Airports must keep birds off the grass beside their runways, and the people who now walk it with loudspeakers cannot cover it all day. Wildlife-control teams need an unmanned tracked robot that patrols this grass. It aims scaring sounds through a horn, attracts and kills the insects that birds feed on, and sends back video from a camera that can be turned. It also has to know its position and heading, and detect people close by.

The airport's own vehicle mechanics look after it with ordinary hand tools. It travels between sites in a van, and anyone nearby must be able to stop it at once. It recharges at the airport's existing 48 V dock.

The maker is a builder of special vehicles. It has cutting, forming, welding, machining, coating and printing in house, and suppliers for castings, mouldings, forgings, gears, rubber, springs, plating and electronics.

| Need | Target or limit |
|---|---|
| Volume | 30 a year |
| Length, width, height | 1,350 x 1,000 x 1,450 mm at most |
| Mass without payload | 160 kg at most |
| Extra payload on the deck | 30 kg |
| Running time | 3 h at 450 W mean |
| Speed on level grass | 0.8 m/s |
| Banks, up and down | 18 degrees |
| Mean ground pressure, loaded | 12 kPa at most |
| Belly clearance, standing | 60 mm |
| Horn aim | 150 degrees each way, level to 40 degrees up |
| Horn sweep, side to side | 12 s at most |
| Wind while aiming | 20 m/s |
| Insects admitted | bodies up to 6 mm thick |
| Live parts | out of reach of IEC 61032 probe B |
| Weather | -20 to 45 °C, rain |
| Dock contacts | two, 180 mm apart, 168 mm above ground, 30 A |

## Design

**What the bank asks of the tracks**

I size the drive at the limits: 160 kg plus 30 kg of payload, on an 18 degree bank. Gravity takes 190 x 9.81 x sin 18° = 576 N. For wet grass I allow a tenth of the load on the ground, about 177 N. Each track must then pull about 377 N.

The belt is a bought one, 180 mm wide, and 540 mm of it lies between the first and last road wheels. That gives 1,864 / (2 x 540 x 180) = 9.6 kPa. A 150 mm belt would give 11.5 kPa, which leaves almost nothing under the limit.

The sprocket has eight 60 mm pitches, so its radius at the cords is 76.4 mm and the bank needs 29 N m a side. A 1.6 N m motor through 25:1 gives 40 N m before losses, and I rate it at 35. At 3,000 rpm the belt runs at 0.96 m/s. The 4 N m motor brake holds 100 N m at the sprocket.

A straight gearmotor has 227 mm from the hull's side to its middle. The motor with brake and encoder takes 170 of that, and 57 mm is too little for a two-stage reducer. I therefore use right-angle reducers, with the motors lying along the hull. They go in front, where there is room for them high in the nose. At the rear they would take the place of the electronics under the hatch.

**Keeping the belt tight**

Fixed wheels would be lighter, but would pass every rut on to the lamp and masts. I hang three wheels a side on sprung arms, with 24 mm of lift at the front and 28 at the others. The belt's path then changes length, so an idler set by a screw would go slack. Front drive also puts the idler in the tight run, where its springs must outdo the motor.

Peak torque is 70 N m, or 916 N of belt pull. Two springs of 14.5 N/mm, squeezed 53 mm, push with 1,540 N. With the belt's two runs at 9.5 and 48 degrees to the slide, that makes 1,540 / (cos 9.5° + cos 48°) = 930 N, with no room for the springs' tolerance. Near the end of the idler's 20 mm take-up about 550 N is left, so peak torque with every wheel at its stop could make the belt jump. Stiffer springs, or a torque limit under 550 x 0.0764 = 42 N m that still lets the robot turn, have to be worked out.

The sprocket overhangs its outer bearing by 41.5 mm. Two runs at 930 N, with 916 N of peak pull added in reverse, bend the 25 mm shaft there to 2,776 x 41.5 / 1,534 = 75 MPa. With a notch factor of 2.5 for the bearing's press fit that is 188 MPa, against about 500 MPa of fatigue strength in 42CrMo4. A folded channel ties the two reducers together, so that the hull's sides don't take this moment alone. The sprocket is HDPE, and four steel sleeves carry the torque into it at about 1.8 MPa.

**A hull that thirty a year can justify**

Moulded or cast shells would need large tools for 30 sets. Flat facets can be laser-cut, folded and welded, so hull, cover and deck are nearly all sheet. The tub takes about 1.1 m² of 3 mm aluminium, or 9 kg. In steel it would be 26 kg, and the difference would use up the mass margin. Cover and deck shell are 2 mm, and the deck floor is 3 mm. Lids close on 3 mm foam, and a 2 mm spacer at each screw sets the squeeze to a third. A membrane breather stops the cooling hull from sucking in rain.

The deck stands on four posts and two slim front pillars. This leaves a gap in which the lidar sees out under the deck's nose; on top, the horn and lamp would shade it. A folded channel under the horn spreads the payload over the deck floor, before and behind the front posts. With 30 kg and an 11 kg horn, its two webs see about 400 x 416 / 4 / 3,100 = 13 MPa. The strips beside the webs' windows also bend under the shear, by 400 / 8 x 80 / 91 = 44 MPa. Two satellite antennas stand on diagonal masts 1.0 m apart, which gives the heading. The masts run down to spigots on the deck floor, so the thin skin doesn't have to hold them upright alone.

**Aiming the horn**

A 400 mm mouth is about one wavelength wide at 860 Hz, so calls above that are thrown forward. A straight horn would put a long, heavy nose on the tilt axis. I fold the air path twice round a plug instead. The flare is vacuum-formed ABS, and the plug and its inner shapes are PA12 made without tools.

Wind at 20 m/s presses on the mouth with 240 Pa x 0.16 m² x 1.2 = 46 N, or 4.6 N m at 100 mm from the tilt axis. Both axes use the same 60:1 worm drive, rated at 15 N m. With about 43% efficiency it needs 0.58 N m from a 1.2 N m stepper. A planetary unit would waste less, but would need a brake to hold the horn. This worm's lead angle is 3.6 degrees, so friction holds it. Pan runs at 30 degrees a second. The yoke is 4 mm steel with gussets at its feet.

The tilt motor, encoder, switches and laser are fed through the hollow pan spindle and a slip ring. The loudspeaker cable takes an outside loop, as pan is limited to 170 degrees each way.

**Insects in, fingers out**

A guard that lets a finger through would have to stand 80 mm off the live grid. I make the earthed grid itself the guard. Its 80 bars of 2 mm on a 245 mm drum leave slots 7.6 mm wide, and six tiers keep the bars short and stiff. The live grid hangs 10 mm behind. A 12 mm round tip enters 6 - √(6² - 3.8²) = 1.4 mm. The tapered probe goes deeper, to an estimated 7 mm, and leaves about 4 mm of air against a 3.25 kV peak. That must be proved with a real probe. The supply is also limited to 9 mA.

**Power, stopping and wiring**

The 1,440 Wh lithium iron phosphate pack is strapped low in the hull. A single stop button on the left would be 675 mm in from the robot's right edge, so a second one stands on the right, 189 mm in. From the front both are over 770 mm in, so a third must go on the nose. The first two have two contacts each, and each contact of the one is in series with one of the other. Either pair has its own leads to a two-channel safety relay, which removes drive torque and closes the brakes. Power rises in the left rear post and signals in the right one. The dock contacts sit in a recess in the tail, behind a diode that keeps them dead off the charger.

**Building and reaching it**

Weldments are coated first. Then come the inner track plates, drives, arms and idlers. The belt is laid on with the idler drawn forward, before the sprocket and rear top roller go in. Battery and electronics follow, then the cover, the deck with its equipment, and last the horn.

A belt change starts at the outer plate, but the rear top roller's inner bolt is reached from inside the hull. The battery and gearmotors are worse: the cover must be hoisted off with the whole deck on it. The horn and lamp make this load top-heavy, so lifting points above its centre of gravity have to be worked out, and the buyer must say whether a hoist is at hand; if not, the cover must be divided. For these two jobs the need for ordinary hand tools alone is missed.

**Check against the brief**

- Volume: met; no piece needs a hard production tool.
- Size: met, at 1,223 x 864 x 1,302 mm over lenses, radio case, bolt heads and lamp eye.
- Mass: the budget is 130 kg. The broad belts and deck may bring it to an estimated 146 kg. Not shown: 146 is within a tenth of 160, so all pieces have to be added up and the robot weighed.
- Payload: missed. The channel stays under 60 MPa, but its rear web stands on the 3 mm deck floor, 86 mm from the front posts, and the deck has no fixings for a payload yet. Threaded fixings must go into the channel, and the floor under its rear web has to be worked out for the load, and both for jolts. The horn's yoke turns just 77 mm above the deck there, and its cable loop sweeps the same place, so room for a payload has to be worked out too.
- Running time: not shown. 1,440 x 0.95 / 450 = 3.0 h has no margin for frost or ageing, so a larger pack has to be worked out, then tested in frost.
- Speed: met, 0.96 m/s.
- Banks: uphill met by the drives, 29 of 35 N m; grip on wet grass is to be tested. Downhill is restricted: an emergency stop from full speed could pitch the robot over, so the control must hold it to 0.4 m/s there, a limit still to be worked out with the payload on, and tested.
- Ground pressure: met, 9.6 kPa.
- Belly clearance: met standing, 74 mm under the rubber drains. Wheels at their stops take up to 28 mm of it.
- Horn aim: met as movement, 170 degrees each way and -10 to 45, but missed in part for level sound. Beyond about 130 degrees of pan, though, the insect lamp stands in part of a level beam, so the robot itself must turn for calls to the rear. A horn raised clear of the lamp would break the height limit, so I ask the buyer whether turning will do.
- Sweep: met, 300 degrees in 10 s.
- Wind: met for the aiming drives, 4.6 of 15 N m, which leaves 10 N m for the horn's own imbalance.
- Insects: met, 7.6 mm slots; the largest moths and beetles stay outside.
- Probe B: to be tested.
- Weather: not shown; the heat inside at 45 °C has to be worked out, and frost and rain tested.
- Dock: met in position, with contacts at ±90 mm and 168 mm high. A lasting load should take only three quarters of a rating, and 30 A types would run at their limit. Fuse and diode are therefore 40 A types, as 30 / 0.75 = 40. A full charge is to be tested.
- Position, people and video: not shown. The pillars hide about 14 degrees on each side from the lidar, and the posts more behind. These gaps have to be worked out, and receiver, lidar and camera tested.

The model below has neither the payload's fixings, floor and room nor the lifting points yet. They hold up its release, and so do the front stop button, the belt's springs, the pack's size, the other points still to be worked out and the two questions to the buyer.

design.py (build123d, millimetres) builds the pieces and their assembly, and ends with product, the parts list, where each made piece names the folder of its shop programs. Part 1 of 6:

FILE: design.py
"""Tracked airport bird deterrent robot: a crawler with an aimed horn, an insect lamp and a pan-tilt camera.

The front is -x and the robot's left is -y. Sizes whose names end in _W count outward from the middle plane,
and those in _S along the idler's slide from its anchor.
"""
import math
from collections import defaultdict
from functools import cache
from itertools import combinations

from build123d import *


SIDES = (-1, 1)
EDGE_BREAK = 0.3  # every laser-cut metal blank is deburred by brush before it is folded, rolled or coated; its edges are drawn square

# ---------------------------------------------------------------- track units; places are (x, z)
BELT_W, BELT_WIDE, CARCASS, PITCHES = 325, 180, 10, 38  # rubber track 180 x 60 x 38
RIB_HIGH, LUG_HIGH, GUIDE_HIGH, GUIDE_WIDE = 12, 18, 15, 22
LUG_FROM, LUG_TO, LUG_ROOT, LUG_TIP = 53, 73, 24, 13  # drive lugs, from the middle of the belt
SPROCKET, SPROCKET_R, SPROCKET_TEETH = (-405, 280), 71.4, 8  # 60 mm pitch at the cords
SPROCKET_WEB, SPROCKET_PCD, SLEEVE_D, POCKET_WIDE, POCKET_DEEP, POCKET_R = 14, 58, 12, 28, 20, 8
TOP_ROLLERS, ROLLER_R = [(-84, 311), (314, 287)], 35
ANCHOR, SLIDE_DIP, IDLER_S, IDLER_R = (275, 234), 26, 157.4, 75  # the idler slides on a line from the anchor; the belt's 2,280 mm of cord hold it here
WHEEL_R, SPOOL_HALF, GROOVE_HALF, GROOVE_DEEP = 58, 40, 14, 17
BEARING_FROM, BEARING_TO, CUP_R, CUP_FLOOR = 20, 32, 23.5, 1.5  # the two 6004 of every wheel, from its middle, and their cups
WHEEL_FLOAT, AXLE_SLIP = 0.5, 0.007  # each way, and a side (g6): their inner rings slide on the standing axle as the nylon swells
SHORT_PIVOT, LONG_PIVOTS = (-366, 194), [(-170, 208), (100, 208)]
SHORT_WHEEL, LONG_WHEEL, APPROACH = (76, -114), (150, -128), (-12, -53)  # from the arm's pivot
SHORT_SEAT, LONG_SEAT = (92, -42), (72, -56)  # the spring's foot, from the arm's pivot
SHORT_SWING, LONG_SWING = (-5, 15), (-4, 10)  # droop and bump; the arms are drawn as the robot's weight sets them
STOP_R, SHORT_STOP, LONG_STOP = 70, -40, -65  # the buffer's place from the arm's pivot
BUFFER_D, BUFFER_LONG, BUFFER_PLAY, STOP_PAD_T = 25, 18, 1.5, 12  # it meets only the ends of the arm's slot
CHEEK_GAP, CHEEK_T, TUBE_HALF = 86, 4, 62  # the cheeks run between the belt's two rows of lugs
# Coil springs: outside diameter, wire, active coils, fitted and free length. The front and rear arms' also hold the belt's tension
COILS = {"Front spring": (46, 7, 10, 128, 159), "Arm spring": (36, 5, 10, 100, 120), "Rear spring": (39, 6, 9, 113, 140), "Idler spring": (43, 5, 8, 78, 131)}
ARM_SPRINGS, SEAT_BAR_T, GUIDE_LONG = ("Front spring", "Arm spring", "Rear spring"), 10, 12
ARM_GUIDES, COIL_PLAY = ("Front spring guide", "Spring guide", "Spring guide"), 0.4
WEB_S, WEB_T, WEB_HIGH, WEB_WIDE, TENSION = 69, 10, 40, 108, (-15, 20)  # tension fork
ANCHOR_S, ANCHOR_T, NOTCH_S, DOWEL_S = (-32, 13), 25, -14, -22  # the bar that the idler's two springs stand on
SPRINGS_APART, SEAT_SPIGOT, SEAT_HUB, PLUNGER_D, PLUNGER_LONG, FORK_BUSH = 62, 10, 10, 16, 63, (18, 20)
SCREW_LONG, SLIDE, SLIDE_T, SLIDE_BORE = 150, 32, 5, 22
SPANNER_S, SPANNER_WINDOW = -57, (44, 84)  # in the outer plate, beside the tension screw's nuts
INNER_T, OUTER_T, OUTER_TOP, SPACER_LONG = 6, 3, 328, 184
OUTER_FOOT = 44  # the outer plate clears the ground with the wheels at their stops
PILOT_D, PILOT_LONG, PILOT_FLAT = 14, 5.8, 6  # on every cross member, in the inner plate
SEAT_CAP_T = 8
HOUSING_PCD, GEAR_RATIO, MOTOR_W, MOTOR_FACE = 90, 25, 106, 80  # right-angle gearmotor
REDUCER_CUBE, REDUCER_FEET, CROSS_TIE = 88, (40, 64), (76, 28, 3)

# ---------------------------------------------------------------- hull
HULL_W, TUB_T, TUB_R, SKIN = 230, 3, 4, 2
FLOOR_Z, BELLY_X, BOW = 85, -400, (-484, 293)
TAIL, HATCH_TOP, RAIL_Z, RAIL_X = (512, 234), (349, 356), 333, (-495, 372)
COVER_Z, ROOF_Z, DECK_Z, RAIL_BOLT_W = RAIL_Z + SKIN, 492, 607, 203
RISER_X, WINDOW_X, BACK_TOP_X = -180, (-98, 138), 226
HOOD_REAR, NOSE_TOP, NOSE_CHIN = (200, 428), (-490, 70, 380), (-520, 75, 222)
NOSE_SHOULDER_Z, NOSE_SLOT_Z = 344, 317
POST, POST_W, POST_FOOT_Z, POST_CAP_T, POST_BOLTS = (80, 40), 208, 420, 4, 54
TIE_MOUNTS, TIE_MOUNT, TIE_PITCH = [(100, 444), (100, 412), (158, 435)], (32, 12, 7), 20  # for the power leads inside the left cover side; the last lies in the rear post
PEDESTAL_X, PEDESTAL_LONG, PEDESTAL_W, PEDESTAL_Z = -365, 150, 90, 502
PILLAR_W, PAD_T = 72, 10
RUNNER_W, RUNNER_X, BASE_Z = 135, (-380, 488), 108  # floor runners
BATTERY, BATTERY_X, STRAP_X = (330, 230, 170), 35, (-60, 110)
STRAP_T, STRAP_PAD, PAD_SQUEEZE = 3, (50, 28, 6), 1.8  # pads above and below it hold a pack that is 1.5 over or under its height
ANGLE_LEG, ANGLE_HIGH, ANGLE_SCREW, ANGLE_SLOT = 32, 24, 20, 6  # the stop behind the battery
CONTACT_Z, CONTACT_W, RECESS = 168, 90, (276, 56, 14)
BLOCK_SIZE, BLOCK_REBATE, SOCKET_WALL, BACK_POCKET = (310, 84, 28), 5, 8, (110, 56)  # the contact block behind the rear panel
CONTACT_T, STUD_HOLE, STUD_SPIGOT, O_RING, O_RING_Z = 4, 12.5, 8, (10, 1.5), -10
STUD_LEAD_IN, STUD_LEAD_ANGLE = 2, 15  # for the O-ring, to ISO 3601-2
MOUNT_HIGH, TRAY_T = 20, 3
FOAM_T, SEAL_GAP, SEAL_PITCH, SPACER_D, SPACER_HOLE = 3, 2, 100, 10, 9.7  # a spacer at each screw leaves the foam squeezed by a third
LOWER_TRAY, LOWER_TRAY_AT = (260, 370), (345, 0, BASE_Z + SKIN + MOUNT_HIGH)
DRAIN_X, DRAIN_HOLE, TOW_EYE = (-300, 485), 12, (40, 190)  # in the floor, and up the bow and outward

# ---------------------------------------------------------------- deck; the plan's corners are (x, w)
DECK_PLAN = [(-578, 160), (-462, 280), (513, 280), (612, 170)]
DECK_T, NOSE_Z, BOX_Z, STEP_X = 3, 685, 806, (105, 157)
RETURN_WIDE, RETURN_SCREW, BUSH_HOLE, BACKING_T = 22, 13, 25, 3
LENS, LENS_Z = (140, 52, 3), 646
UPPER_TRAY, UPPER_TRAY_AT, HANGER_WIDE = (430, 284), (355, 0, 745), 24  # it hangs under the box top with its sockets downward
SERVICE_HOLE, SERVICE_RIM = (436, 290), 16  # under the rear box
BREATHER_AT, BREATHER_D, BREATHER_LONG, BREATHER_NUT = (-170, -80), 32, 10, (42, 5)  # from the service lid's middle, sheltered between the rear posts
MASTS, MAST_D, MAST_TOP_Z, MAST_PCD = [(-441, 205, NOSE_Z), (481, -220, BOX_Z)], 50, 1205, 68
MAST_FOOT_D, MAST_FOOT_T, MAST_LEAD_Z = 82, 5, 645
AERIALS, AERIAL_LONG = [(545, -185, BOX_Z), (545, 185, BOX_Z)], 297
WHIP_AT, WHIP_LONG = (575, 0, BOX_Z), 105
STOP_BUTTONS, BEACON_AT, GLAND_AT = [(191, -243, BOX_Z), (270, 243, BOX_Z)], (200, 245, BOX_Z), (40, -40, NOSE_Z)
BRIDGE_Z = 711
CAMERA_AT, CAMERA_D, CAMERA_BASE, CAMERA_BALL, CAMERA_TURN = (-455, 0, NOSE_Z), 135, 43, 129, 56

# ---------------------------------------------------------------- horn; its sizes along z count from the tilt axis toward the mouth
PAN_X, PAN_Z, HUB_HIGH, HUB_PCD, CUP_PCD, CUP_D = -110, 668, 75, 120, 78, 210
TABLE_Z, TABLE_D, TABLE_T, TABLE_PCD = 756, 200, 6, 54
PAN_STOP_R, EAR_R = 85, 118  # the hard stop, and the gland that leads the horn's cable round
YOKE_W, YOKE_T, YOKE_FOOT, YOKE_ARM, TILT_Z, TILT = 217, 4, 110, 80, 1060, 45
TILT_RANGE, BOSS_D, BOSS_T, STUB_FLATS, SADDLE_Z = (-10, 45), 60, 12, 11, 870
TILT_STOP_R, TILT_STOP_PAST, DOWEL_LONG = 26, 4, 16  # the hard stop lies behind each switch
MOUTH, MOUTH_Z, MOUTH_CORNER, FLARE_WALL = 400, 100, 66, 3.7
FLARE = [(101, 210, 210), (76, 188, 176), (48, 170, 153), (15, 154, 138), (-25, 138, 127), (-70, 122, 118)]  # z, half height, half width
CRADLE_W, CRADLE_T, CRADLE_Z = 200, 5, -75
PLUG_D, PLUG_PCD, THROAT_PCD, BACK_PLATE_D, STANDOFF_LONG = 145, 124, 68, 240, 40
THROAT_END, THROAT_R, PLUG_RIM, PLUG_WALL = 45, 24.9, -26, 3
FOLD, RETURN_WALL, FAIRING = (39, 16), [(51, 10), (68, PLUG_RIM)], (26, 39)  # the air path widens steadily through both folds
PLUG_LEG_D, LINER_PLAY, LEG_PLAY, LEG_WALL = 17, 0.2, 0.6, 2  # a side: the liner's rim centres it in the plug, and its slots stay clear of the legs
LASER_UP, LASER_SCREWS = 108, [(82, 18), (82, -12)]
MODULE, WHEEL_TEETH, WORM_D, CENTRES, WORM_Z = 1.25, 60, 20, 47.6, 19  # the worm drive of both axes
HELIX = math.degrees(math.asin(MODULE / WORM_D))
WORM_LEAD = math.pi * MODULE / math.cos(math.radians(HELIX))
TEETH_Z, FLAG_Z, WORM_HALF, WORM_BOX_PCD = (13, 25), 26, 13, 72
WORM_BOX_X, WORM_BOX_Y, WORM_BOX_HIGH, MOTOR_PLATE_T, STEPPER_HOLES = (-45, 48), (-45, 79), 34, 8, 47.14
RETAINER_T, FLAG_R, FLAG_LONG, OVERRUN = 6, 32, 10, 11  # the flag trips a switch from 9 degrees away
SWITCH_GAP, SWITCH_PITCH = 0.8, 0.5  # inductive, M5 x 0.5: sure of steel within 1.2, and blind to bronze beyond 0.75

# ---------------------------------------------------------------- insect lamp; heights count from the box top
LAMP_X, CAP_TOP, CAP_STEP, CAP_RIM, CAP_D, CAP_EAR_R, CAP_EAR_ANGLE = 363, 459, 366, 325, 295, 14.5, 55
LAMP_POST_PCD, LAMP_POST_LONG, GUARD_PCD, GUARDS = 314, 354, 250, 8
DISH_D, DISH_HIGH, HOLDER_HOLE, PLASTIC_T, CAP_T = 296, 18, 78, 3, 3.2
# The earthed grid lies against the guard rods; its slots pass insects and stop a finger (IEC 61032 probe B). A live bar hangs GRID_GAP behind every second bar
LIVE_BARS, GRID_GAP, GRID_HOOP, GRID_TIE, GRID_SEAM, INSULATOR_PCD, INSULATOR_LONG = 40, 10, 8, 3, 0.3, 190, 40
EARTHED_BARS = 2 * LIVE_BARS
OUTER_GRID = (GUARD_PCD - 5, 1.5, 2, 6, 9, LAMP_POST_LONG, EARTHED_BARS)  # diameter, sheet, bar, tiers, foot, head, count of bars
INNER_GRID = (OUTER_GRID[0] - 2 * (OUTER_GRID[1] + GRID_GAP), 1.5, 2, 3, 45, LAMP_POST_LONG - INSULATOR_LONG, LIVE_BARS)

BOARD, BOARD_HOLES, BOARD_T = (120, 80), (110, 70), 1.6  # the control board and its terminals
TERMINALS = {"supply": (-40, -33), "out 1": (-20, -33), "out 2": (-4, -33), "out 3": (12, -33), "out 4": (28, -33), "out 5": (44, -33),
             "CAN": (-38, 33), "link": (-18, 33), "relay": (-3, 33), "safe": (18, 33), "feedback": (36, 33)}

# Boxed electronics: length, width, height, then x, y and turn on the tray
LOWER_UNITS = {"Servo driver": (200, 120, 45, -60, -50, 90), "Fuse box": (70, 40, 30, -60, 97, 0),
               "Contactor": (50, 40, 58, -60, 145, 0), "Converter 24 V": (80, 74, 39, 65, 6, 0),
               "Converter 12 V": (74, 74, 32, 65, 112, 0), "Charging diode": (60, 30, 25, 55, 167, 0),
               "Tow relay": (60, 26, 25, 65, 59, 0), "Precharge relay": (60, 22, 25, 55, -171, 0)}
UPPER_UNITS = {"Computer": (180, 130, 55, 90, 67, 180), "Amplifier": (140, 90, 45, -105, 80, 180),
               "Stepper driver": (100, 76, 35, 150, -70, -90), "Router": (100, 70, 28, -22, -70, -90),
               "Satellite receiver": (100, 60, 30, -95, -70, -90), "Lamp supply": (100, 50, 45, -160, -70, -90),
               "Deck relay": (90, 30, 35, -105, 15, 180), "Safety relay": (100, 26, 60, -201, -40, -90)}
LOWER_BOARD, UPPER_BOARD = Pos(65, -95) * Rot(0, 0, 90), Pos(62, -72) * Rot(0, 0, -90)

# Threads: pitch, clearance hole. Screw heads: diameter, height, key. Clinch nuts: hole, body, height. Nuts: flats, height
THREAD = {3: (0.5, 3.4), 4: (0.7, 4.5), 5: (0.8, 5.5), 6: (1, 6.6), 8: (1.25, 9), 10: (1.5, 11)}
CAP_HEAD = {3: (5.5, 3, 2.5), 4: (7, 4, 3), 5: (8.5, 5, 4), 6: (10, 6, 5), 8: (13, 8, 6), 10: (16, 10, 8)}
BUTTON_HEAD = {3: (5.7, 1.65, 2), 4: (7.6, 2.2, 2.5), 5: (9.5, 2.75, 3), 6: (10.5, 3.3, 4)}
CLINCH = {3: (4.2, 6.3, 1.5), 4: (5.4, 7.9, 2), 5: (6.4, 8.7, 2), 6: (8.7, 11, 4)}
NUT, THIN_NUT = {4: (7, 3.2), 5: (8, 4.7), 6: (10, 5.2), 8: (13, 6.8), 10: (16, 8.4)}, 5
CIRCLIP = {10: (1, 9.6, 1.8, 3.3), 20: (1.2, 19, 2.6, 4)}  # DIN 471: thickness, groove, width, lug
LUGS = {4: (4.3, 8, 0.75, 7, 4.3, 10), 6: (6.4, 12, 1, 13, 6.7, 13.5)}  # DIN 46237: hole, ring, thickness, neck, and the sleeve's diameter and length
DISC_SPRING = (6.2, 12.5, 0.7)  # DIN 2093 A 12.5, pressed flat
BEARINGS = {"6000": (10, 15.1, 26, 8), "6802": (15, 17.9, 24, 5), "6002": (15, 20.4, 32, 9), "6004": (20, 27, 42, 12), "6205": (25, 33.6, 52, 15), "6908": (40, 47, 62, 12)}
SHAFT_GRIP, SEAT_GRIP, NYLON_GRIP = 0.005, 0.01, 0.045  # a side, of a bearing on its shaft (k5) and in aluminium (N7), and of a knurled cup in nylon

ON, UNDER = (Align.CENTER, Align.CENTER, Align.MIN), (Align.CENTER, Align.CENTER, Align.MAX)
FLIP = Rot(180, 0, 0)
BOTH_WAYS = (Location(), FLIP)


# ================================================================ drawing aids
def plus(a, b):
    return (a[0] + b[0], a[1] + b[1])


def polar(r, angle):
    return (r * math.cos(math.radians(angle)), r * math.sin(math.radians(angle)))


def x_at(p, q, z):
    """Where the line through p and q, each (x, ..., z), reaches the height z."""
    return p[0] + (q[0] - p[0]) * (z - p[-1]) / (q[-1] - p[-1])


def facing(at, way, x_dir=None):
    """A place whose z points along way."""
    return Plane(origin=at, x_dir=x_dir, z_dir=way).location


def across(side, place, w):
    """A place on a track unit: z points outward and x to the rear."""
    return facing((place[0], side * w, place[1]), (0, side, 0), (1, 0, 0))


def circle_of(pcd, count, z=0, start=45):
    return [Pos(*polar(pcd / 2, start + k * 360 / count), z) for k in range(count)]


def grid_of(long, wide, z=0):
    return [Pos(u * long / 2, v * wide / 2, z) for u in SIDES for v in SIDES]


def within(frame, spots):
    return [frame * spot for spot in spots]


def behind(spots, depth):
    """The far side of a row of screw places, where their nuts sit."""
    return [spot * Pos(0, 0, -depth) * FLIP for spot in spots]


def drill(spots, d, depth):
    with Locations(*spots):
        Cylinder(d / 2, depth, align=UNDER, mode=Mode.SUBTRACT)


def clear(spots, thread, depth):
    drill(spots, THREAD[thread][1], depth)


def clinch_holes(spots, thread, depth):
    drill(spots, CLINCH[thread][0], depth)


def tap(spots, thread, depth):
    """A blind thread, drilled three pitches deeper."""
    drill(spots, thread, depth)
    drill(spots, thread - THREAD[thread][0], depth + 3 * THREAD[thread][0])


def countersink(spots, depth):
    """For ISO 10642 M4."""
    with Locations(*spots):
        CounterSinkHole(THREAD[4][1] / 2, 4.5, depth, 90)


def half(*points):
    """The half section of a round piece through points (r, z); a third number chamfers that corner."""
    corners = []
    for k, (r, z, *chamfer_by) in enumerate(points):
        here = Vector(r, 0, z)
        ends = (points[k - 1], points[(k + 1) % len(points)]) if chamfer_by else ()
        corners += [here + (Vector(p[0], 0, p[1]) - here).normalized() * chamfer_by[0] for p in ends] or [here]
    return Face(Wire.make_polygon(corners))


def turned(*points):
    revolve(half(*points), Axis.Z)


def mirrored(*points):
    """Section points and their image in the plane z = 0."""
    return (*points, *((r, -z, *rest) for r, z, *rest in reversed(points)))


def taut(circles, grow=0):
    """The line of a band round circles (x, y, r), which are listed clockwise."""
    rings = [(Vector(x, y), r + grow) for x, y, r in circles]
    runs = list(zip(rings, rings[1:] + rings[:1]))
    outs = [(b - a).normalized().rotate(Axis.Z, math.degrees(math.acos((ra - rb) / (b - a).length))) for (a, ra), (b, rb) in runs]
    edges = []
    for ((a, ra), (b, rb)), before, after in zip(runs, outs[-1:] + outs, outs):
        turn = math.degrees(math.atan2(before.Y, before.X) - math.atan2(after.Y, after.X)) % 360
        edges.append(Edge.make_three_point_arc(a + before * ra, a + before.rotate(Axis.Z, -turn / 2) * ra, a + after * ra))
        edges.append(Edge.make_line(a + after * ra, b + after * rb))
    return Wire(edges)


def wrap(circles, grow=0):
    face = Face(taut(circles, grow))
    return face if face.normal_at().Z > 0 else -face


def band(points, w):
    """The facets of a strip 2 w wide that runs through points (x, z)."""
    return [[(a[0], -w, a[1]), (a[0], w, a[1]), (b[0], w, b[1]), (b[0], -w, b[1])] for a, b in zip(points, points[1:])]


def shared_edges(corners, others):
    """Where a facet's edges run along another's: both ends, and the way into each facet."""
    def edges(points):
        normal = sum((a.cross(b) for a, b in zip(points, points[1:] + points[:1])), Vector()).normalized()
        return [(a, b, normal.cross((b - a).normalized())) for a, b in zip(points, points[1:] + points[:1])]

    for a, b, inward in edges(corners):
        way = (b - a).normalized()
        for c, d, onward in edges(others):
            low, high = sorted(((c - a).dot(way), (d - a).dot(way)))
            low, high = max(low, 0), min(high, (b - a).length)
            if high - low > 1 and (c - a).cross(way).length + (d - a).cross(way).length < 0.001:
                yield a + way * low, a + way * high, inward, onward


def folded(thick, radius, metal, facets, beside=()):
    """Bent sheet on the flat facets of its skin; the metal lies toward `metal` on the first facet.

    Each facet is bent from the first one that it meets. Other shared edges, with the facets `beside` too, are set back
    for a corner weld. A bend that ends inside an edge gets a relief.
    """
    skin = [[Vector(p) for p in corners] for corners in (*facets, *beside)]
    faces = [Face(Wire.make_polygon(corners)) for corners in skin[:len(facets)]]
    first = faces[0].normal_at()
    normals, parents, bends = {0: first * math.copysign(1, first.dot(Vector(metal)))}, {}, []
    for i, whole in enumerate(list(faces)):
        for j, others in enumerate(skin):
            for a, b, inward, onward in shared_edges(skin[i], others) if j != i else ():
                way, normal = (b - a).normalized(), normals[i]
                next_normal = onward.cross(inward.cross(normal))
                if i < j < len(facets) and j not in parents:
                    normals[j], parents[j] = next_normal, i
                is_bend = parents.get(j) == i or parents.get(i) == j
                angle, convex = normal.get_angle(next_normal), onward.dot(normal) > 0
                back = (radius * is_bend + thick * convex) * math.tan(math.radians(angle / 2)) + 0.1 * (not is_bend)
                ends = []
                for end, out in ((a, -way), (b, way)):
                    runs_on = whole.is_inside(end + out * 0.5 + inward * 0.001)
                    ends.append(end + out * (0 if runs_on else 30))
                    if runs_on and is_bend:
                        spot = Plane(end + out * thick / 2 + inward * (back + thick) / 2 - inward * thick / 2, inward, normal)
                        faces[i] -= spot * Face(taut([(-(back + thick) / 2, 0, thick / 2), ((back + thick) / 2, 0, thick / 2)]))
                faces[i] -= Face(Wire.make_polygon([ends[0] - inward, ends[1] - inward, ends[1] + inward * back, ends[0] + inward * back]))
                if parents.get(j) == i:
                    bends.append((i, j, a, b, inward, onward, back, angle, convex))
    for (i, _, *first), (k, _, *second) in combinations(bends, 2):  # a round relief where two bends meet
        for corner in (p for p in first[:2] for q in second[:2] if i == k and (p - q).length < 0.001):
            faces[i] -= Plane(Vector(faces[i].vertices().sort_by_distance(corner)[0]), z_dir=normals[i]) * Face(Wire.make_circle(0.75 * thick))
    solids = [Solid.extrude(face.face(), normals[i] * thick) for i, face in enumerate(faces)]
    for i, j, a, b, inward, onward, back, angle, convex in bends:
        way, low, high = (b - a).normalized(), 0, (b - a).length
        for face, start in ((faces[i], a + inward * back), (faces[j], a + onward * back)):
            reach = [(Vector(v) - start).dot(way) for v in face.vertices() if (Vector(v) - start).cross(way).length < 0.001]
            low, high = max(low, min(reach)), min(high, max(reach))
        p, q, deep = a + inward * back + way * low, a + inward * back + way * high, normals[i] * thick
        centre = normals[i] * (radius + thick if convex else -radius)
        solids.append(Solid.revolve(Face(Wire.make_polygon([p, q, q + deep, p + deep])), angle, Axis(p + centre, centre.cross(inward))))
    return solids[0].fuse(*solids[1:], tol=1e-5).clean().solid() if bends else solids[0]


# ================================================================ places that follow from the sizes
TUB_W, INNER_W = HULL_W - TUB_T, HULL_W + INNER_T
OUTER_W = INNER_W + SPACER_LONG
PIN_IN, PIN_OUT = INNER_W - BELT_W, OUTER_W - BELT_W  # the faces of the two plates, from the belt's middle
CHEEK_W = CHEEK_GAP / 2 + CHEEK_T
PIVOTS = [SHORT_PIVOT, *LONG_PIVOTS]
ROAD_WHEELS = [plus(SHORT_PIVOT, SHORT_WHEEL), *(plus(pivot, LONG_WHEEL) for pivot in LONG_PIVOTS)]
SPRING_FEET = [plus(SHORT_PIVOT, SHORT_SEAT), *(plus(pivot, LONG_SEAT) for pivot in LONG_PIVOTS)]
SPRING_HEADS = [(x, z + COILS[spring][3]) for (x, z), spring in zip(SPRING_FEET, ARM_SPRINGS)]
SEAT_SCREWS = [plus(head, (0, 10)) for head in SPRING_HEADS]
ARM_STOPS = [plus(SHORT_PIVOT, polar(STOP_R, SHORT_STOP)), *(plus(pivot, polar(STOP_R, LONG_STOP)) for pivot in LONG_PIVOTS)]
APPROACH_ROLLER = plus(SHORT_PIVOT, APPROACH)
SLIDE_LINE, IDLER = Pos(*ANCHOR) * Rot(0, 0, -SLIDE_DIP), plus(ANCHOR, polar(IDLER_S, -SLIDE_DIP))
SLOT_S, SLIDE_LONG = IDLER_S + sum(TENSION) / 2, SLIDE + TENSION[1] - TENSION[0] + 2  # the slots that guide the idler
SPACERS = [*PIVOTS, *TOP_ROLLERS, ANCHOR]
BELT_PATH = [(*SPROCKET, SPROCKET_R), *((*at, ROLLER_R) for at in TOP_ROLLERS), (*IDLER, IDLER_R),
             (*ROAD_WHEELS[-1], WHEEL_R), (*ROAD_WHEELS[0], WHEEL_R), (*APPROACH_ROLLER, ROLLER_R)]
HOUSING_SCREWS = [plus(SPROCKET, polar(HOUSING_PCD / 2, angle)) for angle in range(45, 360, 90)]

BELLY, BACK_TOP = (BELLY_X, FLOOR_Z), (BACK_TOP_X, DECK_Z)
SLOPE_WAY = Vector(HATCH_TOP[0] - TAIL[0], 0, HATCH_TOP[1] - TAIL[1]).normalized()
SLOPE = Plane((TAIL[0], 0, TAIL[1]), SLOPE_WAY, SLOPE_WAY.cross(Vector(0, -1, 0)))  # the hatch's seat: x up the slope, z outward
SLOPE_LONG = math.dist(TAIL, HATCH_TOP)
BOW_WAY = Vector(BOW[0] - BELLY_X, 0, BOW[1] - FLOOR_Z).normalized()
BOW_FACE = Plane((BELLY_X, 0, FLOOR_Z), BOW_WAY, BOW_WAY.cross(Vector(0, 1, 0)))  # x up the bow, z outward
NOSE_WAY = Vector(NOSE_TOP[0] - NOSE_CHIN[0], 0, NOSE_TOP[2] - NOSE_CHIN[2]).normalized()
NOSE_FACE = Plane((x_at(NOSE_TOP, NOSE_CHIN, NOSE_SLOT_Z), 0, NOSE_SLOT_Z), NOSE_WAY, NOSE_WAY.cross(Vector(0, 1, 0)))
TAIL_FACE = Plane((TAIL[0] + SEAL_GAP, 0, 0), (0, 1, 0), (1, 0, 0))  # the rear panel's inside: x across, y is the height
POSTS = [Pos(x, side * POST_W) for x in (WINDOW_X[0] - POST[0] / 2, WINDOW_X[1] + POST[0] / 2) for side in SIDES]
WINDOW_MID, WINDOW_LONG = sum(WINDOW_X) / 2, WINDOW_X[1] - WINDOW_X[0]
SHELL_Z = DECK_Z + DECK_T
SKIRT_Z = SHELL_Z + SEAL_GAP
PAN = Pos(PAN_X, 0, PAN_Z)
HORN = Pos(PAN_X, 0, TILT_Z) * Rot(0, -TILT, 0)  # z out of the mouth, x toward the horn's top
LAMP = Pos(LAMP_X, 0, BOX_Z)
CAMERA_FOOT = Pos(CAMERA_AT) * Pos(0, 0, SEAL_GAP)
CAMERA = CAMERA_FOOT * Rot(0, 0, 180 - CAMERA_TURN)  # x is the line of sight

# Rows of screws: each place lies under a head, with z toward it
TIE_HOLES = [Pos(side * TIE_PITCH / 2, 0) for side in SIDES]
TIE_SCREWS = [across(-1, at, HULL_W) * hole for at in TIE_MOUNTS for hole in TIE_HOLES]
COVER_BOLTS = [Pos(WINDOW_MID + dx, side * RAIL_BOLT_W, COVER_Z + SKIN) for dx in (-90, -30, 30, 90) for side in SIDES]
LID_SCREWS = [Pos(WINDOW_MID + u * (WINDOW_LONG / 2 - 10), y, ROOF_Z + 2 * SKIN) for u in SIDES for y in (-165, 0, 165)]
HATCH_SCREWS = [SLOPE.location * Pos(s, side * 212, 2 * SKIN) for s in (70, 135) for side in SIDES]
HATCH_TOP_SCREWS = [SLOPE.location * Pos(SLOPE_LONG - 13, k * SEAL_PITCH, 2 * SKIN) for k in range(-2, 3)]
HATCH_FOOT_SCREWS = [SLOPE.location * Pos(14, k * SEAL_PITCH, 2 * SKIN) for k in (-1, 0, 1)]  # white heads
PANEL_TOP_SCREWS = [TAIL_FACE.location * Pos(k * SEAL_PITCH, 220, SKIN) for k in (-1, 0, 1)]  # white heads
POWER_BUTTON, GAUGE = SLOPE.location * Pos(45, 25, 2 * SKIN), SLOPE.location * Pos(45, -30, 2 * SKIN)
ON_SEAL = Pos(0, 0, 0.8)  # button and gauge squeeze 1 mm of rubber
GAUGE_SCREWS = [Pos(0, side * 28, 2) for side in SIDES]
PANEL_SCREWS = [TAIL_FACE.location * Pos(y, 104, SKIN) for y in (-180, -60, 60, 180)] + [TAIL_FACE.location * Pos(side * 206, 150, SKIN) for side in SIDES]
CLIP_SCREWS = [TAIL_FACE.location * Pos(side * 200, 208, 2 * SKIN) for side in SIDES]
BLOCK = TAIL_FACE.location * Pos(0, CONTACT_Z)
BLOCK_SCREWS, CONTACT_SCREWS = grid_of(RECESS[0] + 14, RECESS[1] - 10) + grid_of(96, RECESS[1] + 10), [Pos(side * 18, 0) for side in SIDES]
SKID_SCREWS = [BOW_FACE.location * Pos(s, side * w, SKIN) for s, w in ((60, 32), (110, 32), (150, 190)) for side in SIDES]
TOW_EYES = [BOW_FACE.location * Pos(TOW_EYE[0], side * TOW_EYE[1], SKIN) for side in SIDES]
DRAINS, TOW_SOCKET = [Pos(x, 0, FLOOR_Z) * FLIP for x in DRAIN_X], Pos(0, 0, -RECESS[2])
BASE_SCREWS = [Pos(RUNNER_X[1] - 16, side * RUNNER_W, BASE_Z + SKIN) for side in SIDES]
STRAP_SCREWS = [Pos(x, side * RUNNER_W, BASE_Z + SKIN + STRAP_T) for x in STRAP_X for side in SIDES]
BATTERY_AT, BATTERY_STOP = Pos(BATTERY_X, 0, BASE_Z + SKIN + STRAP_PAD[2] - PAD_SQUEEZE), Pos(BATTERY_X + BATTERY[0] / 2, 0, BASE_Z + SKIN)
ANGLE_SCREWS = [Pos(ANGLE_SCREW, side * RUNNER_W, STRAP_T) for side in SIDES]
BATTERY_SCREWS = STRAP_SCREWS + within(BATTERY_STOP, ANGLE_SCREWS)
LOWER_MOUNTS, UPPER_MOUNTS = (grid_of(long - 30, wide - 30) for long, wide in (LOWER_TRAY, UPPER_TRAY))
LOWER, UPPER = Pos(LOWER_TRAY_AT), Pos(UPPER_TRAY_AT) * FLIP  # z toward the units
HANGERS = [Pos(0, 0, MOUNT_HIGH) * Pos((UPPER * mount).position) * Rot(0, 0, 180 * (mount.position.X > 0)) for mount in UPPER_MOUNTS]
CAP_NUTS = [Pos(side * POST_BOLTS / 2, 0) for side in SIDES]
DECK_BOLTS = [Pos(0, 0, SHELL_Z) * post * nut for post in POSTS for nut in CAP_NUTS]
PILLARS = [Pos(PEDESTAL_X, side * PILLAR_W, PEDESTAL_Z) for side in SIDES]
LIDAR, LIDAR_SCREWS = Pos(PEDESTAL_X, 0, PEDESTAL_Z), circle_of(70, 4)
NOSE_SCREWS = [Pos(DECK_PLAN[0][0] + RETURN_SCREW, side * 110, DECK_Z) * FLIP for side in SIDES] + [
    Pos(x, side * (DECK_PLAN[1][1] - RETURN_SCREW), DECK_Z) * FLIP for x in (-420, -180, 60) for side in SIDES]
BOX_SCREWS = [Pos(DECK_PLAN[3][0] - RETURN_SCREW, side * 110, DECK_Z) * FLIP for side in SIDES] + [
    Pos(x, side * (DECK_PLAN[2][1] - RETURN_SCREW), DECK_Z) * FLIP for x in (250, 470) for side in SIDES]
SERVICE = Pos(UPPER_TRAY_AT[0], 0, DECK_Z - SEAL_GAP)  # the top of the service lid
SERVICE_SCREWS = [SERVICE * Pos(u * (SERVICE_HOLE[0] + SERVICE_RIM) / 2, v * (SERVICE_HOLE[1] + SERVICE_RIM) / 2, -SKIN) * FLIP
                  for u in (-1, -1 / 3, 1 / 3, 1) for v in (-1, 0, 1) if v or abs(u) == 1]
SERVICE_DRAIN, BREATHER = (SERVICE * Pos(*at, -SKIN) * FLIP for at in ((0, 0), BREATHER_AT))
SPIGOTS = [Pos(x, y, SHELL_Z) for x, y, _ in MASTS]
BRIDGE, BRIDGE_SCREWS = facing((DECK_PLAN[3][0], 0, BRIDGE_Z), (1, 0, 0), (0, 1, 0)), grid_of(70, 120)
BRIDGE_FOOT, CAMERA_SCREWS = BRIDGE * Pos(0, 0, SEAL_GAP), circle_of(100, 4)
HUB_BOLTS = circle_of(HUB_PCD, 4, NOSE_Z - PAN_Z + 10, 0)
WORM_BOX_SCREWS, BOX_DOWELS = circle_of(WORM_BOX_PCD, 4, 5), circle_of(WORM_BOX_PCD, 2, 0, 0)
WORM_LID_SCREWS = [Pos(x, y, WORM_BOX_HIGH) for x in (-37, 39) for y in (-37, 72)]
MOTOR_SEAT = facing((WORM_BOX_X[1], CENTRES, WORM_Z), (1, 0, 0), (0, 1, 0))
BEARING_SEAT = facing((WORM_BOX_X[0], CENTRES, WORM_Z), (-1, 0, 0), (0, 1, 0))
PLATE_SCREWS, RETAINER_SCREWS = ([Pos(side * reach, 0) for side in SIDES] for reach in (25, 18))
SLIP_RING, SLIP_RING_SCREWS = Pos(0, 0, WORM_BOX_HIGH + 3), circle_of(19, 2, 0, 0)
READ_HEAD, READ_HEAD_SCREWS = Pos(-24, 0, WORM_BOX_HIGH), [Pos(0, side * 8) for side in SIDES]
# The wheel's flag stands at 90 degrees. Pan: a home switch, and one that trips at 171 degrees either way. Tilt: one 2 degrees past each end
LIMIT_SWITCHES = {axis: [Pos(*polar(FLAG_R, 90 + angle), WORM_BOX_HIGH) for angle in angles]
                  for axis, angles in (("pan", (0, 180)), ("tilt", (TILT_RANGE[0] - TILT - OVERRUN, TILT_RANGE[1] - TILT + OVERRUN)))}
TILT_SEATS = [facing((0, side * (CRADLE_W - CRADLE_T), 0), (0, -side, 0), (0, 0, -1)) for side in SIDES]  # inside the cradle's arms
LAMP_POSTS, GUARD_RODS = circle_of(LAMP_POST_PCD, 4, 0, 0), circle_of(GUARD_PCD, GUARDS, 0, 180 / GUARDS)
INSULATORS, DISH_STUDS, HOLDER_SCREWS = circle_of(INSULATOR_PCD, 3, 0, 0), circle_of(170, 3, 0, 0), [Pos(side * 28, 0) for side in SIDES]


def lens_seats():
    """On the deck's nose, from its left to its right: z outward, x level."""
    (x0, w0), (x1, w1) = DECK_PLAN[:2]
    slanted = [facing(((x0 + x1) / 2, side * (w0 + w1) / 2, LENS_Z), (w0 - w1, side * (x1 - x0), 0), (x1 - x0, side * (w1 - w0), 0)) for side in SIDES]
    return [slanted[0], *(facing((x0, side * w0 / 2, LENS_Z), (-1, 0, 0), (0, 1, 0)) for side in SIDES), slanted[1]]


def unit_place(unit):
    return Pos(unit[3], unit[4], TRAY_T) * Rot(0, 0, unit[5])


def unit_screws(unit):
    """In the two ears of a boxed unit; the large ones have four."""
    long, wide = unit[:2]
    return grid_of(long + 14, wide - 40, 2) if wide >= 90 else [Pos(side * (long / 2 + 7), 0, 2) for side in SIDES]


# ================================================================ standard parts
def socket(z, key, depth):
    with BuildSketch(Plane.XY.offset(z)) as hexagon:
        RegularPolygon(key / 2, 6, major_radius=False)
    extrude(hexagon.sketch, -depth, mode=Mode.SUBTRACT)


def hexagon(flats, high, z=0):
    with BuildSketch(Plane.XY.offset(z)) as outline:
        RegularPolygon(flats / 2, 6, major_radius=False)
    extrude(outline.sketch, high)


@cache
def cap_screw(d, long):
    """ISO 4762"""
    head, high, key = CAP_HEAD[d]
    with BuildPart() as screw:
        turned((0, -long), (d / 2, -long, d / 10), (d / 2, 0), (head / 2, 0), (head / 2, high, d / 10), (0, high))
        socket(high, key, 0.55 * high)
    return screw.part


@cache
def button_screw(d, long):
    """ISO 7380"""
    head, high, key = BUTTON_HEAD[d]
    with BuildPart() as screw:
        turned((0, -long), (d / 2, -long, d / 10), (d / 2, 0), (head / 2, 0), (head / 2, 0.15 * high), (0.42 * head, 0.55 * high), (0.23 * head, high), (0, high))
        socket(high, key, 0.6 * high)
    return screw.part


@cache
def countersunk_screw(long):
    """ISO 10642 M4"""
    with BuildPart() as screw:
        turned((0, -long), (2, -long, 0.4), (2, -2.48), (4.48, 0), (0, 0))
        socket(0, 2.5, 1.8)
    return screw.part


@cache
def flange_bolt(long):
    """DIN 6921 M10"""
    with BuildPart() as bolt:
        turned((0, -long), (5, -long, 0.8), (5, 0), (11.15, 0), (11.15, 1.5), (7, 3.2), (0, 3.2))
        hexagon(15, 9.2)
    return bolt.part


def hexagon_bolt():
    """ISO 4017 M10"""
    with BuildPart() as bolt:
        turned((0, -SCREW_LONG), (5, -SCREW_LONG, 0.6), (5, 0), (0, 0))
        hexagon(16, 6.4)
    return bolt.part


def set_screw():
    """ISO 4026 M4 x 4"""
    with BuildPart() as screw:
        turned((0, -4), (2, -4, 0.45), (2, 0), (0, 0))
        socket(0, 2, 1.5)
    return screw.part


@cache
def nut(d, high=None):
    """ISO 4032, or with its height the thin ISO 4035."""
    with BuildPart() as part:
        hexagon(NUT[d][0], high or NUT[d][1])
        Hole(d / 2)
    return part.part


@cache
def ring_nut(d, outside, high):
    """A slotted round nut."""
    with BuildPart() as part:
        turned((d / 2, 0), (outside / 2, 0, 0.5), (outside / 2, high, 0.5), (d / 2, high))
        with PolarLocations(outside / 2, 4):
            Box(3, 4, high, align=ON, mode=Mode.SUBTRACT)
    return part.part


@cache
def clinch_nut(d):
    hole, body, high = CLINCH[d]
    with BuildPart() as part:
        turned((d / 2, -0.9), (hole / 2, -0.9), (hole / 2, 0), (body / 2, 0), (body / 2, high), (d / 2, high))
    return part.part


@cache
def ring(bore, outside, high):
    with BuildPart() as part:
        turned((bore / 2, 0), (outside / 2, 0), (outside / 2, high), (bore / 2, high))
    return part.part


@cache
def inner_ring(size):
    bore, race, _, wide = BEARINGS[size]
    return ring(bore, race, wide)


@cache
def outer_ring(size):
    _, race, outside, wide = BEARINGS[size]
    with BuildPart() as part:
        turned((race / 2 + 0.3, 0), (outside / 2, 0, 0.3), (outside / 2, wide, 0.3), (race / 2 + 0.3, wide))
    return part.part


@cache
def circlip(d):
    """DIN 471"""
    thick, groove, wide, lug = CIRCLIP[d]
    with BuildPart() as clip:
        with BuildSketch():
            Circle(groove / 2 + wide)
            with Locations((groove / 2 + lug / 2 - 1, 0)):
                Rectangle(lug + 2, 2.6 * lug)
            Circle(groove / 2, mode=Mode.SUBTRACT)
            with Locations((d / 2, 0)):
                Rectangle(d, 0.7 * lug, mode=Mode.SUBTRACT)
        extrude(amount=thick)
    return clip.part


def bore_circlip():
    """DIN 472, 52 x 2"""
    with BuildPart() as clip:
        turned((22.8, 0), (27.5, 0), (27.5, 2), (22.8, 2))
        with Locations((25, 0)):
            Box(10, 12, 2, align=ON, mode=Mode.SUBTRACT)
    return clip.part


@cache
def parallel_key(wide, high, long):
    """DIN 6885 A: it stands on x = 0 and lies along z."""
    with BuildPart() as key:
        with BuildSketch(Plane.YZ):
            SlotOverall(long, wide, rotation=90)
        extrude(amount=high)
    return key.part


@cache
def shaft_seal(shaft, outside, wide):
    lip, rim = shaft / 2, outside / 2
    with BuildPart() as seal:
        turned((rim, 0), (rim, wide), (lip, wide), (lip, wide - 0.8), (lip + 1, wide - 2), (lip, 2), (lip + 2.2, 1), (lip + 2.2, wide - 2), (rim - 1.5, wide - 2), (rim - 1.5, 0))
    return seal.part


def flanged_bush():
    with BuildPart() as bush:
        turned((8, 3), (14, 3), (14, 0), (11, 0), (11, -13, 0.4), (8, -13))
    return bush.part


def spanner_plug():
    """Shuts the outer plate's window; z = 0 is the plate's outside"""
    with BuildPart() as grommet:
        for z, high, lip in ((0, 1, 2), (-OUTER_T, OUTER_T, 0), (-OUTER_T - 1, 1, 1.5)):
            with BuildSketch(Plane.XY.offset(z)):
                RectangleRounded(*(size + 2 * lip for size in SPANNER_WINDOW), 8 + lip)
            extrude(amount=high)
    return grommet.part


def insert():
    with BuildPart() as part:
        turned((2.5, 0), (3, 0), (3, -8), (2.5, -8))
    return part.part


def rubber_mount():
    with BuildPart() as mount:
        Cylinder(10, MOUNT_HIGH, align=ON)
        drill([FLIP, Pos(0, 0, MOUNT_HIGH)], 6, 8.5)
    return mount.part


def hanger_mount():
    with BuildPart() as mount:
        Cylinder(10, MOUNT_HIGH, align=UNDER)
        Cylinder(3, 10, align=ON)
        drill([Pos(0, 0, -MOUNT_HIGH) * FLIP], 6, 8.5)
    return mount.part


def board_standoff():
    with BuildPart() as standoff:
        hexagon(5.5, 10)
        Cylinder(1.5, 6, align=UNDER)
        drill([Pos(0, 0, 10)], 3, 7)
    return standoff.part


def cable_gland(d, leads):
    """With a metric thread; it seals on leads (x, y, diameter)."""
    flats, high = d + 4, d + 6
    with BuildPart() as gland:
        turned((0, -8), (d / 2, -8), (d / 2, 10), (flats / 2 - 0.5, 10), (flats / 2 - 0.5, high, 3), (0, high))
        hexagon(flats, 5)
        hexagon(flats, d / 4 + 1, 10)
        for x, y, lead in leads:
            drill([Pos(x, y, high)], lead + 0.2, high + 8)
    return gland.part


def cable_saddle():
    with BuildPart() as saddle:
        Box(28, 14, 13, align=ON)
        with Locations((0, 0, 2)):
            Box(24, 14, 9.5, align=ON, mode=Mode.SUBTRACT)
    return saddle.part


def cable_bush(hole, long):
    r = hole / 2
    with BuildPart() as bush:
        turned((r - 1.5, 1.5, 0.5), (r + 1.5, 1.5), (r + 1.5, 0), (r, 0), (r, -long, 0.5), (r - 1.5, -long, 0.5))
    return bush.part


def star_knob():
    with BuildPart() as knob:
        turned((0, -20), (4, -20, 0.6), (4, 0), (8, 0), (8, 11), (20, 14), (20, 26, 2), (0, 26))
        with PolarLocations(22, 7):
            Cylinder(6, 26, align=ON, mode=Mode.SUBTRACT)
    return knob.part


def eye_bolt(d, long, collar, eye):
    """DIN 580; the collar is as wide as the eye's inside."""
    wire = (eye - collar) / 4
    with BuildPart() as bolt:
        turned((0, -long), (d / 2, -long, 0.6), (d / 2, 0), (collar / 2, 0), (collar / 2, 3), (0.3 * collar, 1.5 * wire), (0, 1.5 * wire))
        with Locations(Pos(0, 0, eye / 2 + 0.5) * Rot(0, 90, 0)):
            Torus(eye / 2 - wire, wire)
    return bolt.part


def drain_valve(wall):
    """A duckbill in a grommet: it lets water out and none in; z = 0 is the wall's outside"""
    r = DRAIN_HOLE / 2
    with BuildPart() as valve:
        turned((3.5, -wall - 1), (r + 1.5, -wall - 1), (r + 1.5, -wall), (r, -wall), (r, 0), (r + 2, 0), (r + 2, 2), (5, 2), (1.5, 11), (0.3, 11), (3.5, 1))
    return valve.part


def breather():
    """Its membrane passes air and no water, so hull and deck draw no rain in as they cool; z = 0 is the wall's outside"""
    r = BREATHER_D / 2
    with BuildPart() as vent:
        turned((0, -BREATHER_LONG), (r, -BREATHER_LONG, 0.9), (r, 0), (r + 2, 0), (r + 2, 12, 1), (0, 12))
        hexagon(BREATHER_D + 6, 5)
        drill([Pos(0, 0, 5)], BREATHER_D - 8, BREATHER_LONG + 5)
        with PolarLocations(r, 6):
            with Locations((0, 0, 8)):
                Box(8, 8, 3, mode=Mode.SUBTRACT)
    return vent.part

def clinch_stud():
    """M4 x 12; its head is flush with the sheet's far face, and tight."""
    with BuildPart() as stud:
        turned((0, 0), (2, 0), (2, 12, 0.45), (0, 12))
    return stud.part


def ring_terminal(d):
    """Crimped on its lead, which leaves along x"""
    hole, outside, thick, neck, sleeve, long = LUGS[d]
    with BuildPart() as lug:
        with BuildSketch():
            Circle(outside / 2)
            Rectangle(neck + 2, 0.7 * sleeve, align=(Align.MIN, Align.CENTER))
            Circle(hole / 2, mode=Mode.SUBTRACT)
        extrude(amount=thick)
        with Locations(lug_mouth(d)):
            Cylinder(sleeve / 2, long, align=UNDER)
    return lug.part


def lug_mouth(d):
    *_, neck, sleeve, long = LUGS[d]
    return facing((neck + long, 0, sleeve / 2 + 0.1), (1, 0, 0))


def dowel_pin(d, long):
    """ISO 2338"""
    with BuildPart() as pin:
        turned((0, 0), (d / 2, 0, d / 10), (d / 2, long, d / 10), (0, long))
    return pin.part


# ================================================================ track units
def belt_stations(count):
    """Places at even steps along the belt's cords, in x and z: x runs along the belt and y outward."""
    cords = taut(BELT_PATH, CARCASS / 2)
    ways = [cords.tangent_at(k / count) for k in range(count)]
    return [Pos(cords.position_at(k / count)) * Rot(0, 0, math.degrees(math.atan2(way.Y, way.X))) for k, way in enumerate(ways)]


def track():
    """Ribs outside; inside, a drive lug at each edge and a guide horn between them."""
    inside, root, tip = -CARCASS / 2, LUG_ROOT / 2, LUG_TIP / 2
    with BuildPart() as belt:
        with BuildSketch(Plane.XZ):
            add(wrap(BELT_PATH, CARCASS))
            with Locations(*belt_stations(2 * PITCHES)):
                Polygon((-11, 0), (11, 0), (6.5, RIB_HIGH - inside), (-6.5, RIB_HIGH - inside), align=None)
            add(wrap(BELT_PATH), mode=Mode.SUBTRACT)
        extrude(amount=BELT_WIDE / 2, both=True)
        for start, end, high in ((LUG_FROM, LUG_TO, LUG_HIGH), (-LUG_TO, -LUG_FROM, LUG_HIGH), (-GUIDE_WIDE / 2, GUIDE_WIDE / 2, GUIDE_HIGH)):
            with BuildSketch(Plane.XZ.offset(start)):
                with Locations(*belt_stations(PITCHES)):
                    Polygon((-tip, inside - high), (tip, inside - high), (root, inside), (root, 0), (-root, 0), (-root, inside), align=None)
            extrude(amount=end - start)
    return belt.part


def slide_slot():
    with BuildSketch() as slot:
        RectangleRounded(SLIDE_LONG, SLIDE + 0.3, 3)
    return slot.sketch


def slide_frame(side, w):
    """The anchor's place on a track unit: x runs along the idler's slide."""
    return Pos(ANCHOR[0], side * w, ANCHOR[1]) * Rot(0, SLIDE_DIP, 0)


def pilot_hole():
    with BuildSketch() as hole:
        Circle(PILOT_D / 2 + 0.1)
        with Locations((PILOT_FLAT + 0.1, 0)):
            Rectangle(PILOT_D, PILOT_D, align=(Align.MIN, Align.CENTER), mode=Mode.SUBTRACT)
    return hole.sketch


def make_inner_plate():
    """Carries the running gear and lies against the hull, where the drive housing locates it"""
    with BuildPart() as plate:
        with BuildSketch(Plane.XZ):
            add(wrap([(*SPROCKET, 55), *((*at, 24) for at in TOP_ROLLERS), (*plus(IDLER, polar(TENSION[1], -SLIDE_DIP)), 32), (ARM_STOPS[0][0] - 30, ARM_STOPS[0][1], 25)]))
            with Locations(SPROCKET):
                Circle(35.1, mode=Mode.SUBTRACT)
            with Locations(*PIVOTS, *TOP_ROLLERS, *ARM_STOPS):
                add(pilot_hole(), mode=Mode.SUBTRACT)
            for s, d in ((0, 10.2), (DOWEL_S, 6.2)):
                with Locations(SLIDE_LINE * Pos(s, 0)):
                    Circle(d / 2, mode=Mode.SUBTRACT)
            with Locations(*HOUSING_SCREWS):
                Circle(THREAD[6][1] / 2, mode=Mode.SUBTRACT)
            with Locations(SLIDE_LINE * Pos(SLOT_S, 0)):
                add(slide_slot(), mode=Mode.SUBTRACT)
            for x, z, long, high in ((-245, 190, 90, 84), (-25, 188, 190, 84), (205, 182, 100, 70), (-195, 285, 100, 56), (40, 278, 180, 46), (325, 190, 56, 64)):
                with Locations((x, z)):
                    RectangleRounded(long, high, 20, mode=Mode.SUBTRACT)
        extrude(amount=INNER_T / 2, both=True)
    return plate.part


def outer_plate(side):
    """Closes the track, 5 outside the belt's edge; windows reach the bolts of the sprocket and the wheels."""
    with BuildPart() as plate:
        with BuildSketch(Plane.XZ):
            add(wrap(BELT_PATH, -4))
            with Locations((0, OUTER_TOP)):
                Rectangle(1200, 100, align=(Align.CENTER, Align.MIN), mode=Mode.SUBTRACT)
            with Locations((0, OUTER_FOOT)):
                Rectangle(1200, 100, align=(Align.CENTER, Align.MAX), mode=Mode.SUBTRACT)
            with Locations(*SPACERS):
                Circle(5.25, mode=Mode.SUBTRACT)
            with Locations(SPROCKET, APPROACH_ROLLER, *ROAD_WHEELS):
                Circle(18, mode=Mode.SUBTRACT)
            with Locations(SLIDE_LINE * Pos(SPANNER_S, 0)):
                RectangleRounded(*SPANNER_WINDOW, 8, mode=Mode.SUBTRACT)
        extrude(amount=OUTER_T / 2, both=True)
        countersink([across(side, at, OUTER_T / 2) for at in SEAT_SCREWS], OUTER_T)  # flush and black
    return plate.part


def make_left_outer_plate():
    return outer_plate(-1)


def make_right_outer_plate():
    return outer_plate(1)


def make_guide_rail():
    """The idler's outer guide, stitch-welded inside the outer plate"""
    with BuildPart() as rail:
        with BuildSketch(Plane.XZ):
            RectangleRounded(SLIDE_LONG + 20, SLIDE + 20, 13)
            add(slide_slot(), mode=Mode.SUBTRACT)
        extrude(amount=INNER_T / 2, both=True)
    return rail.part


def make_spring_box():
    """The spring's upper seat, a beam from the inner plate to the outer one; z = 0 is its underside"""
    with BuildPart() as box:
        with BuildSketch(Plane.XZ.offset(INNER_W - BELT_W)):
            with Locations((0, 10)):
                Rectangle(40, 20)
                Rectangle(36, 16, mode=Mode.SUBTRACT)
        extrude(amount=SPACER_LONG - SEAT_CAP_T)
        drill([FLIP], 8, 20)
    return box.part


def make_seat_cap():
    """Ends the spring box; tapped after welding, to suit the outer plate"""
    with BuildPart() as cap:
        Box(40, 20, SEAT_CAP_T, align=UNDER)
        Hole(2)
    return cap.part


def coil(name):
    outside, wire, _, fitted, _ = COILS[name]
    return ring(outside - 2 * wire, outside, fitted)


def make_front_spring():
    return coil("Front spring")


def make_arm_spring():
    return coil("Arm spring")


def make_rear_spring():
    return coil("Rear spring")


def make_idler_spring():
    return coil("Idler spring")


def spring_guide(spring):
    """Centres one end of an arm's spring; its stem is pressed into the seat."""
    outside, wire = COILS[spring][:2]
    r = outside / 2 - wire - COIL_PLAY
    with BuildPart() as guide:
        turned((0, -21), (4.015, -21, 0.6), (4.015, 0), (r, 0), (r, GUIDE_LONG, 2.5), (0, GUIDE_LONG))
    return guide.part


def make_spring_guide():
    return spring_guide("Arm spring")


def make_front_spring_guide():
    return spring_guide("Front spring")


def spool(radius):
    """A twin wheel: the belt's guide horns pass in its groove, and a bearing cup sits in each dished face."""
    seat, floor, root, dish = CUP_R - NYLON_GRIP, BEARING_FROM - CUP_FLOOR, radius - GROOVE_DEEP, radius - 9
    with BuildPart() as wheel:
        turned(*mirrored((13, floor), (seat, floor), (seat, BEARING_TO, 0.5), (dish, BEARING_TO),
                         (dish, SPOOL_HALF, 1), (radius, SPOOL_HALF, 2), (radius, GROOVE_HALF), (root, GROOVE_HALF)))
    return wheel.part


def make_bearing_cup():
    """Keeps a 6004 tight however the nylon swells; its knurl bites into the wheel"""
    seat, wide = BEARINGS["6004"][2] / 2 - SEAT_GRIP, BEARING_TO - BEARING_FROM
    with BuildPart() as cup:
        turned((17, -CUP_FLOOR), (CUP_R, -CUP_FLOOR, 0.5), (CUP_R, wide), (seat, wide, 0.5), (seat, 0), (17, 0))
    return cup.part


def make_road_wheel():
    return spool(WHEEL_R)


def make_roller():
    return spool(ROLLER_R)


IDLER_HOLES, IDLER_HOLE = circle_of(84, 6, BEARING_TO, 0), 20


def make_idler():
    with BuildPart() as idler:
        add(spool(IDLER_R))
        drill(IDLER_HOLES, IDLER_HOLE, 2 * BEARING_TO)
    return idler.part


def clip_groove(d, outer, inner, flank):
    """Section points, from the end inward, of a circlip's groove between two radii; its inner flank lies at z = flank."""
    thick, groove = CIRCLIP[d][:2]
    return [(outer, flank + thick + 0.1), (groove / 2, flank + thick + 0.1), (groove / 2, flank), (inner, flank)]


AXLE_R = 9.9  # the bearings slip over the ends, and fit closely only on their seats


def axle_middle():
    """Section points of both bearing seats, and of the shoulder between their inner rings; the circlips take the wheel's side load."""
    seat, shoulder = 10 - AXLE_SLIP, BEARING_FROM - WHEEL_FLOAT
    return mirrored(*clip_groove(20, AXLE_R, seat, BEARING_TO + WHEEL_FLOAT), (seat, shoulder), (12, shoulder, 0.3))


def cross_member(*points):
    """A pin on a section that ends at the inner plate's face, where it is tapped M10. Its pilot locates it, and a flat holds it against the bolt's torque."""
    top, foot = points[0][1], points[-1][1]
    turned((0, top), *points, (PILOT_D / 2, foot), (PILOT_D / 2, foot - PILOT_LONG, 0.5), (0, foot - PILOT_LONG))
    with Locations((PILOT_FLAT, 0, foot)):
        Box(PILOT_D, PILOT_D, PILOT_LONG, align=(Align.MIN, Align.CENTER, Align.MAX), mode=Mode.SUBTRACT)
    tap([Pos(0, 0, foot - PILOT_LONG) * FLIP], 10, 20)
